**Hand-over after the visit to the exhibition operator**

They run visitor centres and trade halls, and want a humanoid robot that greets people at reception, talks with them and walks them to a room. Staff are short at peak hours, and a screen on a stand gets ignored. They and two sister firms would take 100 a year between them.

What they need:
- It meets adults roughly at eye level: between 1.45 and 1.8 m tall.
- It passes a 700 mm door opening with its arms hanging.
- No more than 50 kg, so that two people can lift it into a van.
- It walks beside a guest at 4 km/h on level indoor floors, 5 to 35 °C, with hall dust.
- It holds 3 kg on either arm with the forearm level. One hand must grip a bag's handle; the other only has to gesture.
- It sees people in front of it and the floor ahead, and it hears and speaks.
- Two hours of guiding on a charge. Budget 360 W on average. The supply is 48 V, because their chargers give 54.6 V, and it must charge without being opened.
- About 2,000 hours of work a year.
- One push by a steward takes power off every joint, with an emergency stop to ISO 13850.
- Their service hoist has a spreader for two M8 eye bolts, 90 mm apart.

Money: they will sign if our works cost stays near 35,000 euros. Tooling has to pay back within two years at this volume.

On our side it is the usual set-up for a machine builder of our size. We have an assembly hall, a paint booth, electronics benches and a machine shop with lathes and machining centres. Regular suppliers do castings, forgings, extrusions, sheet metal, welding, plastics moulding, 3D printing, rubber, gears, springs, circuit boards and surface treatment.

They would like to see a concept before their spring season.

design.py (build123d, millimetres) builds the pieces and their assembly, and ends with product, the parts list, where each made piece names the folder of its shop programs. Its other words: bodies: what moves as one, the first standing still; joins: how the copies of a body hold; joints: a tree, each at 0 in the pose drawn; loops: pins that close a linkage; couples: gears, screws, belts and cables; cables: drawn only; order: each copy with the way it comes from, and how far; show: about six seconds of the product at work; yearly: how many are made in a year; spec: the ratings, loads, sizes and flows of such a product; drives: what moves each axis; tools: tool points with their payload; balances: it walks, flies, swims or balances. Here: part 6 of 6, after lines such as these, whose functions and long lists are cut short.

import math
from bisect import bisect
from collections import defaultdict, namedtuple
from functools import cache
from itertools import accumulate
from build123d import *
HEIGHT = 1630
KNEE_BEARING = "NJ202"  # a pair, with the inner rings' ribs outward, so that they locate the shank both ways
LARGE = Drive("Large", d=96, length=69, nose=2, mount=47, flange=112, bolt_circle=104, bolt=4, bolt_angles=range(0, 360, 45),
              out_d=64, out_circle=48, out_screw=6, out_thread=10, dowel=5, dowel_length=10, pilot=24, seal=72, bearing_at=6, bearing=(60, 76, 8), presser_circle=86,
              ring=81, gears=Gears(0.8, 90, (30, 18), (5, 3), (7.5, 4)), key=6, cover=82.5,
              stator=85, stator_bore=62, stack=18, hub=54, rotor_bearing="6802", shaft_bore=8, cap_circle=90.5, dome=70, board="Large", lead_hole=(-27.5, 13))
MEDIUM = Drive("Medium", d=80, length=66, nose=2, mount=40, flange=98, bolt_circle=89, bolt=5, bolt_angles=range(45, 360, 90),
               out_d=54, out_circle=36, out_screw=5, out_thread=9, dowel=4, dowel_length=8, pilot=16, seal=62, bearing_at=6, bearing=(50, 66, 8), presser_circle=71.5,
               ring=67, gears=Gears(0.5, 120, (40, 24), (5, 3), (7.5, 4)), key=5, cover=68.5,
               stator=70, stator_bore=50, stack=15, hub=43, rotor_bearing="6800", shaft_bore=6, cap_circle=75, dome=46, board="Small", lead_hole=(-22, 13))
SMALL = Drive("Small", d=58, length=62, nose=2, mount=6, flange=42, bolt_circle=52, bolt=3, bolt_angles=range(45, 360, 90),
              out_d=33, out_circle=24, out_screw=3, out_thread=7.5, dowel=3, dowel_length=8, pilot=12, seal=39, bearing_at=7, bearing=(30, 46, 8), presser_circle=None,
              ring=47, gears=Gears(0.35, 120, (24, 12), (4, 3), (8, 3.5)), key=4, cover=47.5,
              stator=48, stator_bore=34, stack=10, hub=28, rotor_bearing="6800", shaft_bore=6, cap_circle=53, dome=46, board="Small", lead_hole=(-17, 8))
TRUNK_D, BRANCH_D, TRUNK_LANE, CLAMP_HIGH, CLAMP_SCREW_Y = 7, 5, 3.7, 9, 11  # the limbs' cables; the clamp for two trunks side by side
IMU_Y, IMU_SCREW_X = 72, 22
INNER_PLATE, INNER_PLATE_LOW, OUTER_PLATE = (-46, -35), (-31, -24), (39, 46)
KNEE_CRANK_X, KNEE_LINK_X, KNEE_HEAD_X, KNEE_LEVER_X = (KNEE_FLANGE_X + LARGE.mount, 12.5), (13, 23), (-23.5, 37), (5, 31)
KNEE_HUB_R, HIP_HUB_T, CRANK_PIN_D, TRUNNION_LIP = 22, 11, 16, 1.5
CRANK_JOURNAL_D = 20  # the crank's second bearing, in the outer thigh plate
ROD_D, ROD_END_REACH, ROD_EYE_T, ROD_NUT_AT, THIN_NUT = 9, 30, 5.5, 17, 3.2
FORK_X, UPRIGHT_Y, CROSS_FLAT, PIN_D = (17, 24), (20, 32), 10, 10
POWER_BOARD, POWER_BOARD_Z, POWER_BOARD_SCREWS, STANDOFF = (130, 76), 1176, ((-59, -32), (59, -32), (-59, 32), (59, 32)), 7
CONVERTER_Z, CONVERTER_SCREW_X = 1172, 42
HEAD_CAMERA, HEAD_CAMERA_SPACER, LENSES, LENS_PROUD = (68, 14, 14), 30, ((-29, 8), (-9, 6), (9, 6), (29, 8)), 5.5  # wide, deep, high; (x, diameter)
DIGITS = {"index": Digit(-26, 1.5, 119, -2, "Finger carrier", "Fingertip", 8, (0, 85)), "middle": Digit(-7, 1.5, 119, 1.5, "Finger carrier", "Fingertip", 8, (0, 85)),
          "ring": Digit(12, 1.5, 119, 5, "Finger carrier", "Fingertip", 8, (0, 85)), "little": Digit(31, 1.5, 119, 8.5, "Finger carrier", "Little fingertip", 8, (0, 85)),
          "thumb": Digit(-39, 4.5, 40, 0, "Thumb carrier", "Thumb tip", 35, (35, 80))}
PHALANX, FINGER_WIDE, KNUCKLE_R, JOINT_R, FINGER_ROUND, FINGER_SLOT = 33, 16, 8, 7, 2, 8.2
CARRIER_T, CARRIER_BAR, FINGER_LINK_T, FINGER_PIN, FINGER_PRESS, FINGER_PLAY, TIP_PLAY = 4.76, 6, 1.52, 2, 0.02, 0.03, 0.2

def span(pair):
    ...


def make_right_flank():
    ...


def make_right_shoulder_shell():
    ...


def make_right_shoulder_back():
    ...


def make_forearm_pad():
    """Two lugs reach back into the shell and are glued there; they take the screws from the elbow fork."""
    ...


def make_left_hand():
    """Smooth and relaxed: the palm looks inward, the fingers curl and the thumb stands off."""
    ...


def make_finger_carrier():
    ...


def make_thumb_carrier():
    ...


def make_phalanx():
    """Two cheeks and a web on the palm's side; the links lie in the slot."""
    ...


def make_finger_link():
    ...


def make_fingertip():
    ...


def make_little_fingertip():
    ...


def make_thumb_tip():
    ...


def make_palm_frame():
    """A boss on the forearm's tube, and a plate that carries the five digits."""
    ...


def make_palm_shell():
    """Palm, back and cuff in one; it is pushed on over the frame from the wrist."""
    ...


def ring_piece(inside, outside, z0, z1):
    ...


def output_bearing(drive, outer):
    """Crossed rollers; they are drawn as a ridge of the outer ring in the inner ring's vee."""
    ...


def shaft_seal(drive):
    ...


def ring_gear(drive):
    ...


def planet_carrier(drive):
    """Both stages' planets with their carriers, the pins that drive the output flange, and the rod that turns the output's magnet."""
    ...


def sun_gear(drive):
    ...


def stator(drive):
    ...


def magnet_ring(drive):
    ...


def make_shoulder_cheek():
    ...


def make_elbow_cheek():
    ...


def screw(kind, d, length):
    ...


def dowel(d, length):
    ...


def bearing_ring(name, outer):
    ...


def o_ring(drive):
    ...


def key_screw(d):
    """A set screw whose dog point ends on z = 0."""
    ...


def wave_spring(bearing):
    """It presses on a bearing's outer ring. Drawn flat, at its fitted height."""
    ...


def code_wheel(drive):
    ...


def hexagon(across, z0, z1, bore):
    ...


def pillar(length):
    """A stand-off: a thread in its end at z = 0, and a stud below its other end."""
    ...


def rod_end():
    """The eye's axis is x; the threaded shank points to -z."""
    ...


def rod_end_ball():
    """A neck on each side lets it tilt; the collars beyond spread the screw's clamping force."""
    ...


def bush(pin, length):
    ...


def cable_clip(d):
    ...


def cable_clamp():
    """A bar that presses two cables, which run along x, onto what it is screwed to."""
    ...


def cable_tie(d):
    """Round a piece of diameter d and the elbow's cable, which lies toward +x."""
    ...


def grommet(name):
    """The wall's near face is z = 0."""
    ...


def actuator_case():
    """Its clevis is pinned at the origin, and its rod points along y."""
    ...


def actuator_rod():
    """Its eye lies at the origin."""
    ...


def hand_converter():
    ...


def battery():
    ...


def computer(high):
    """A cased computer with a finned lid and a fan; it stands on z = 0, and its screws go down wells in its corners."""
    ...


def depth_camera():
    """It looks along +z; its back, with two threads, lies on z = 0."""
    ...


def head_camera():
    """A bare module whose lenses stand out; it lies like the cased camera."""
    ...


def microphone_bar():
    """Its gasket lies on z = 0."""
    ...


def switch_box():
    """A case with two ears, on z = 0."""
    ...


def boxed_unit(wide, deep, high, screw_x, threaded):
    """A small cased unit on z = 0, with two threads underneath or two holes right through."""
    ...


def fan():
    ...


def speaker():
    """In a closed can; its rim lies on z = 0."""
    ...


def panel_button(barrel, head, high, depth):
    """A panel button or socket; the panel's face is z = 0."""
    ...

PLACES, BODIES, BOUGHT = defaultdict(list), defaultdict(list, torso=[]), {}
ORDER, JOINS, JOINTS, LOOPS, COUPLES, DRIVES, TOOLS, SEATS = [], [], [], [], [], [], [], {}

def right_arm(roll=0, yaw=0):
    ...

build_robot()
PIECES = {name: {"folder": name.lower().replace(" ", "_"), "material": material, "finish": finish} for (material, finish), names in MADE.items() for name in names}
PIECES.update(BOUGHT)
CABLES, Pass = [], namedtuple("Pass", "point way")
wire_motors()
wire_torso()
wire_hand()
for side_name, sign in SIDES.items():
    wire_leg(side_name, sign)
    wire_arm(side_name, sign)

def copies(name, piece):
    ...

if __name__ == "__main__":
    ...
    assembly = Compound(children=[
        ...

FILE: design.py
        *copies("Forearm pad", make_forearm_pad()),  # Forearm pad
        *copies("Left hand", make_left_hand()),  # Left hand
        *copies("Elbow cheek", make_elbow_cheek()),  # Elbow cheek
        *copies("Shoulder cheek", make_shoulder_cheek()),  # Shoulder cheek
        *copies("Right flank", make_right_flank()),  # Right flank
        *copies("Right shoulder shell", make_right_shoulder_shell()),  # Right shoulder shell
        *copies("Right shoulder back", make_right_shoulder_back()),  # Right shoulder back
        *copies("Palm frame", make_palm_frame()),  # Palm frame
        *copies("Palm shell", make_palm_shell()),  # Palm shell
        *copies("Finger carrier", make_finger_carrier()),  # Finger carrier
        *copies("Thumb carrier", make_thumb_carrier()),  # Thumb carrier
        *copies("Finger link", make_finger_link()),  # Finger link
        *copies("Phalanx", make_phalanx()),  # Phalanx
        *copies("Fingertip", make_fingertip()),  # Fingertip
        *copies("Little fingertip", make_little_fingertip()),  # Little fingertip
        *copies("Thumb tip", make_thumb_tip()),  # Thumb tip
        *copies("Inertial unit", boxed_unit(54, 24, 14, IMU_SCREW_X, False)),  # Inertial unit
        *copies("Hip grommet", grommet("Hip grommet")),  # Hip grommet
        *copies("Large shaft seal", shaft_seal(LARGE)),  # Large shaft seal
        *copies("Large output bearing outer", output_bearing(LARGE, True)),  # Large output bearing outer
        *copies("Large output bearing inner", output_bearing(LARGE, False)),  # Large output bearing inner
        *copies("Large dowel", dowel(LARGE.dowel, LARGE.dowel_length)),  # Large dowel
        *copies("Large ring gear", ring_gear(LARGE)),  # Large ring gear
        *copies("Large key screw", key_screw(LARGE.key)),  # Large key screw
        *copies("Large planet carrier", planet_carrier(LARGE)),  # Large planet carrier

        *copies("Large O-ring", o_ring(LARGE)),  # Large O-ring
        *copies("Bearing 6802 outer", bearing_ring("6802", True)),  # Bearing 6802 outer
        *copies("Bearing 6802 inner", bearing_ring("6802", False)),  # Bearing 6802 inner
        *copies("Large rotor", magnet_ring(LARGE)),  # Large rotor
        *copies("Large sun gear", sun_gear(LARGE)),  # Large sun gear
        *copies("Large stator", stator(LARGE)),  # Large stator
        *copies("6802 encoder ring", code_wheel(LARGE)),  # 6802 encoder ring
        *copies("6802 wave spring", wave_spring("6802")),  # 6802 wave spring
        *copies("Output magnet", ring_piece(0, 4, 0, 2)),  # Output magnet
        *copies("Medium shaft seal", shaft_seal(MEDIUM)),  # Medium shaft seal
        *copies("Medium output bearing outer", output_bearing(MEDIUM, True)),  # Medium output bearing outer
        *copies("Medium output bearing inner", output_bearing(MEDIUM, False)),  # Medium output bearing inner
        *copies("Medium dowel", dowel(MEDIUM.dowel, MEDIUM.dowel_length)),  # Medium dowel
        *copies("Medium ring gear", ring_gear(MEDIUM)),  # Medium ring gear
        *copies("Medium key screw", key_screw(MEDIUM.key)),  # Medium key screw
        *copies("Medium planet carrier", planet_carrier(MEDIUM)),  # Medium planet carrier
        *copies("Medium O-ring", o_ring(MEDIUM)),  # Medium O-ring
        *copies("Bearing 6800 outer", bearing_ring("6800", True)),  # Bearing 6800 outer
        *copies("Bearing 6800 inner", bearing_ring("6800", False)),  # Bearing 6800 inner
        *copies("Medium rotor", magnet_ring(MEDIUM)),  # Medium rotor
        *copies("Medium sun gear", sun_gear(MEDIUM)),  # Medium sun gear
        *copies("Medium stator", stator(MEDIUM)),  # Medium stator
        *copies("6800 encoder ring", code_wheel(SMALL)),  # 6800 encoder ring
        *copies("6800 wave spring", wave_spring("6800")),  # 6800 wave spring
        *copies("Cable clamp", cable_clamp()),  # Cable clamp
        *copies("Bearing 6901 outer", bearing_ring("6901", True)),  # Bearing 6901 outer
        *copies("Bearing 6901 inner", bearing_ring("6901", False)),  # Bearing 6901 inner
        *copies("Thigh grommet", grommet("Thigh grommet")),  # Thigh grommet
        *copies("Cable clip 5", cable_clip(BRANCH_D)),  # Cable clip 5
        *copies("Small shaft seal", shaft_seal(SMALL)),  # Small shaft seal
        *copies("Small output bearing outer", output_bearing(SMALL, True)),  # Small output bearing outer
        *copies("Small output bearing inner", output_bearing(SMALL, False)),  # Small output bearing inner
        *copies("Small dowel", dowel(SMALL.dowel, SMALL.dowel_length)),  # Small dowel
        *copies("Small ring gear", ring_gear(SMALL)),  # Small ring gear
        *copies("Small key screw", key_screw(SMALL.key)),  # Small key screw
        *copies("Small planet carrier", planet_carrier(SMALL)),  # Small planet carrier
        *copies("Small O-ring", o_ring(SMALL)),  # Small O-ring
        *copies("Small rotor", magnet_ring(SMALL)),  # Small rotor
        *copies("Small sun gear", sun_gear(SMALL)),  # Small sun gear
        *copies("Small stator", stator(SMALL)),  # Small stator
        *copies("Bearing NJ202 outer", bearing_ring(KNEE_BEARING, True)),  # Bearing NJ202 outer
        *copies("Bearing NJ202 inner", bearing_ring(KNEE_BEARING, False)),  # Bearing NJ202 inner
        *copies("Lever bush", bush(PIN_D, span(KNEE_LINK_X))),  # Lever bush
        *copies("Crank bush", bush(CRANK_PIN_D, span(KNEE_LINK_X))),  # Crank bush
        *copies("Journal bush", bush(CRANK_JOURNAL_D, span(OUTER_PLATE))),  # Journal bush
        *copies("Washer M5", ring_piece(5.3, 10, 0, 1)),  # Washer M5
        *copies("Washer M6", ring_piece(6.4, 12, 0, 1.6)),  # Washer M6
        *copies("Bearing 6900 outer", bearing_ring("6900", True)),  # Bearing 6900 outer
        *copies("Bearing 6900 inner", bearing_ring("6900", False)),  # Bearing 6900 inner
        *copies("Rod end", rod_end()),  # Rod end
        *copies("Rod end ball", rod_end_ball()),  # Rod end ball
        *copies("Lock nut M6", hexagon(10, 0, THIN_NUT, 6)),  # Lock nut M6
        *copies("Large washer M6", ring_piece(6.6, 22, 0, 2)),  # Large washer M6
        *copies("Bearing 6805 outer", bearing_ring("6805", True)),  # Bearing 6805 outer
        *copies("Bearing 6805 inner", bearing_ring("6805", False)),  # Bearing 6805 inner
        *copies("Motion computer", computer(36)),  # Motion computer
        *copies("Vision computer", computer(52)),  # Vision computer
        *copies("Depth camera", depth_camera()),  # Depth camera
        *copies("Stand-off 30", pillar(30)),  # Stand-off 30
        *copies("Stand-off 50", pillar(50)),  # Stand-off 50
        *copies("Stand-off 45", pillar(45)),  # Stand-off 45
        *copies("Frame grommet", grommet("Frame grommet")),  # Frame grommet
        *copies("Cable clip 7", cable_clip(TRUNK_D)),  # Cable clip 7
        *copies("Converter", boxed_unit(100, 60, 24, CONVERTER_SCREW_X, True)),  # Converter
        *copies("Board spacer", ring_piece(3.2, 6, 0, STANDOFF)),  # Board spacer
        *copies("Fan", fan()),  # Fan
        *copies("Speaker", speaker()),  # Speaker
        *copies("Finger actuator", actuator_case()),  # Finger actuator
        *copies("Finger actuator rod", actuator_rod()),  # Finger actuator rod
        *copies("Hand converter", hand_converter()),  # Hand converter
        *copies("Finger pin 8", dowel(FINGER_PIN, 8)),  # Finger pin 8
        *copies("Finger pin 16", dowel(FINGER_PIN, FINGER_WIDE)),  # Finger pin 16
        *copies("Stop button", panel_button(22, 38, 24, 36)),  # Stop button
        *copies("Ring nut M22", ring_piece(22, 29, 0, 6)),  # Ring nut M22
        *copies("Power button", panel_button(16, 19.1, 5, 26)),  # Power button
        *copies("Ring nut M16", ring_piece(16, 22, 0, 6)),  # Ring nut M16
        *copies("Charging socket", panel_button(16, 21, 7, 22)),  # Charging socket
        *copies("Battery", battery()),  # Battery
        *copies("Contactor", switch_box()),  # Contactor
        *copies("Brake chopper", switch_box()),  # Brake chopper
        *copies("Head camera", head_camera()),  # Head camera
        *copies("Camera spacer", ring_piece(3.2, 6, 0, HEAD_CAMERA_SPACER)),  # Camera spacer
        *copies("Microphone array", microphone_bar()),  # Microphone array
        *copies("Stand-off 25", pillar(25)),  # Stand-off 25
        *copies("Cable tie 58", cable_tie(SMALL.d)),  # Cable tie 58
        *copies("Arm grommet", grommet("Arm grommet")),  # Arm grommet
        *copies("Cable tie 60", cable_tie(SMALL.d + 2)),  # Cable tie 60
        *copies("Button screw M3x6", screw("Button screw", 3, 6)),  # Button screw M3x6
        *copies("Button screw M3x8", screw("Button screw", 3, 8)),  # Button screw M3x8
        *copies("Button screw M5x10", screw("Button screw", 5, 10)),  # Button screw M5x10
        *copies("Button screw M6x10", screw("Button screw", 6, 10)),  # Button screw M6x10
        *copies("Screw M2.5x12", screw("Screw", 2.5, 12)),  # Screw M2.5x12
        *copies("Screw M2x6", screw("Screw", 2, 6)),  # Screw M2x6
        *copies("Screw M3x12", screw("Screw", 3, 12)),  # Screw M3x12
        *copies("Screw M3x20", screw("Screw", 3, 20)),  # Screw M3x20
        *copies("Screw M3x25", screw("Screw", 3, 25)),  # Screw M3x25
        *copies("Screw M3x40", screw("Screw", 3, 40)),  # Screw M3x40
        *copies("Screw M3x5", screw("Screw", 3, 5)),  # Screw M3x5
        *copies("Screw M3x6", screw("Screw", 3, 6)),  # Screw M3x6
        *copies("Screw M3x8", screw("Screw", 3, 8)),  # Screw M3x8
        *copies("Screw M4x12", screw("Screw", 4, 12)),  # Screw M4x12
        *copies("Screw M4x14", screw("Screw", 4, 14)),  # Screw M4x14
        *copies("Screw M4x16", screw("Screw", 4, 16)),  # Screw M4x16
        *copies("Screw M4x18", screw("Screw", 4, 18)),  # Screw M4x18
        *copies("Screw M5x16", screw("Screw", 5, 16)),  # Screw M5x16
        *copies("Screw M5x22", screw("Screw", 5, 22)),  # Screw M5x22
        *copies("Screw M6x18", screw("Screw", 6, 18)),  # Screw M6x18
        *copies("Screw M6x25", screw("Screw", 6, 25)),  # Screw M6x25
        *copies("Screw M6x30", screw("Screw", 6, 30)),  # Screw M6x30
        *copies("Screw M6x55", screw("Screw", 6, 55)),  # Screw M6x55
        *copies("Sunk screw M2.5x8", screw("Sunk screw", 2.5, 8)),  # Sunk screw M2.5x8
        *copies("Sunk screw M3x8", screw("Sunk screw", 3, 8)),  # Sunk screw M3x8
        *copies("Sunk screw M3x10", screw("Sunk screw", 3, 10)),  # Sunk screw M3x10
        *copies("Sunk screw M3x12", screw("Sunk screw", 3, 12)),  # Sunk screw M3x12
        *copies("Sunk screw M3x16", screw("Sunk screw", 3, 16)),  # Sunk screw M3x16
        *copies("Sunk screw M4x12", screw("Sunk screw", 4, 12)),  # Sunk screw M4x12
        *copies("Sunk screw M4x16", screw("Sunk screw", 4, 16)),  # Sunk screw M4x16
        *copies("Sunk screw M5x16", screw("Sunk screw", 5, 16)),  # Sunk screw M5x16
        *copies("Sunk screw M5x20", screw("Sunk screw", 5, 20)),  # Sunk screw M5x20
        *copies("Sunk screw M6x16", screw("Sunk screw", 6, 16)),  # Sunk screw M6x16
        *copies("Sunk screw M6x20", screw("Sunk screw", 6, 20)),  # Sunk screw M6x20
        *copies("Tapping screw 2.9x13", screw("Tapping screw", 2.9, 13)),  # Tapping screw 2.9x13
        *copies("Tapping screw 2.9x16", screw("Tapping screw", 2.9, 16)),  # Tapping screw 2.9x16
        *copies("Tapping screw 2.9x19", screw("Tapping screw", 2.9, 19)),  # Tapping screw 2.9x19
    ])


def grip(fingers, thumb):
    return {f"{name} knuckle": thumb if name == "thumb" else fingers for name in DIGITS}


product = {
    "name": "Reception and guide humanoid robot",
    "yearly": 100,
    "pieces": PIECES,
    "bodies": dict(BODIES),
    "joins": JOINS,
    "joints": JOINTS,
    "loops": LOOPS,
    "couples": COUPLES,
    "drives": DRIVES,
    "tools": TOOLS,
    "balances": True,
    # Rails
    #   48 V battery (39 to 54.6 V, 60 A, 120 A peak) -> 2 x 10 mm2 -> power board, main fuse 80 A. All fuses break 58 V or more.
    #   48 V drives: through the contactor, then MOSFETs on the power board that ramp it up. One break contact of the stop button drops the contactor;
    #     another turns the MOSFETs off within 2 ms. The motion computer reads the rail back, and caps each leg at 50 A and all drives at 100 A, for a second.
    #     Each leg: fuse 40 A, 2 x 4 mm2 on paired contacts, and a CAN pair (7 mm); below the knee 2 x 1.5 mm2 (5 mm).
    #     Each arm: fuse 10 A, 2 x 1 mm2 and a CAN pair (5 and 4 mm, and flat).
    #     Right hand: from the elbow's plug by a flat cable, 2 x 0.25 mm2 and the CAN pair -> its converter -> 12 V, 2.5 A: five actuators, each with its own driver and sensor.
    #     Braking current flows back into the battery; from 56 V the brake chopper takes it.
    #   48 V logic -> fuse 5 A -> the contactor's coil, and converter -> 12 V, 12 A: motion computer 3 A, vision computer 5 A, fans 0.4 A.
    #     The power button turns both rails on. Released, it only tells the motion computer, which holds them on until the robot has crouched or hangs.
    #   Charging socket, 54.6 V -> fuse 15 A -> diodes, so that its pins are dead -> battery. 5 V, 2 A from the computers' USB: cameras, microphones, inertial unit.
    # Drives: each limb's harness is spliced behind each plug, so that a socket carries only its own drive's current.
    #   Leg: hip roll, hip yaw, hip pitch, knee, upper ankle, lower ankle. Arm: pitch, yaw, with branches to roll and elbow.
    #   Each motor's three phases and thermistor end on the driver board behind it. The drivers limit the phases to 40 A (large), 20 A (medium) and 10 A (small)
    #   for a second, and what they draw from the rail to 20, 8 and 5 A. A magnetic sensor on that board reads the output, and an optical one the rotor.
    #   The planetary stages run backward, and no joint has a brake: the robot is started and stopped crouching, or hanging on its two lugs.
    #   The ankle's cranks and heel pins make parallelograms, 35 degrees from dead centre at both ends of the pitch; the controller fades roll out as pitch nears its ends.
    #   With the knee bent past 100 degrees it also fades out the foot's downward pitch, where the upper crank would meet the thigh.
    # Signals: four CAN buses from the motion computer through the power board, one to each limb; Ethernet between the computers; inertial unit, power button
    #   and the stop button's third contact on the motion computer; both cameras, the microphones and both speakers on the vision computer.
    "cables": CABLES,
    "order": ORDER,
    "show": [
        *({"move": right_arm(15, yaw), "seconds": 0.4} for yaw in (25, -20, 25)),
        {"move": right_arm(15, 25) | grip(0, 35), "seconds": 0.3},
        {"move": right_arm(15, 25) | grip(65, 25), "seconds": 0.6},
        {"move": {"right arm yaw": 0, "right shoulder roll": 0, "right shoulder pitch": -20, "right elbow": -70, "left shoulder pitch": -20, "left elbow": 35,
                  "left hip pitch": 45, "left knee": 75, "left ankle pitch": 20, "left hip roll": 4, "left ankle roll": -4}, "seconds": 1},
        {"move": {"left hip pitch": 0, "left knee": 0, "left ankle pitch": 0, "left hip roll": 0, "left ankle roll": 0}, "seconds": 0.6},
        {"move": {"right shoulder pitch": -65, "left shoulder pitch": 30, "right hip pitch": 45, "right knee": 75, "right ankle pitch": 20, "right hip roll": 4,
                  "right ankle roll": -4, "right hip yaw": 15}, "seconds": 0.8},
        {"move": {"right hip pitch": 0, "right knee": 0, "right ankle pitch": 0, "right hip roll": 0, "right ankle roll": 0, "right hip yaw": 0}, "seconds": 0.6},
        {"move": {"left shoulder pitch": 35, "left shoulder roll": 45, "left arm yaw": 40, "left elbow": 45, "left hip yaw": 20, **right_arm(), **grip(0, 25)}, "seconds": 1},
    ],
    "spec": {"size": [None, None, HEIGHT], "grams": 44200, "volts": 48, "watts": 360, "run_hours": 2},
}
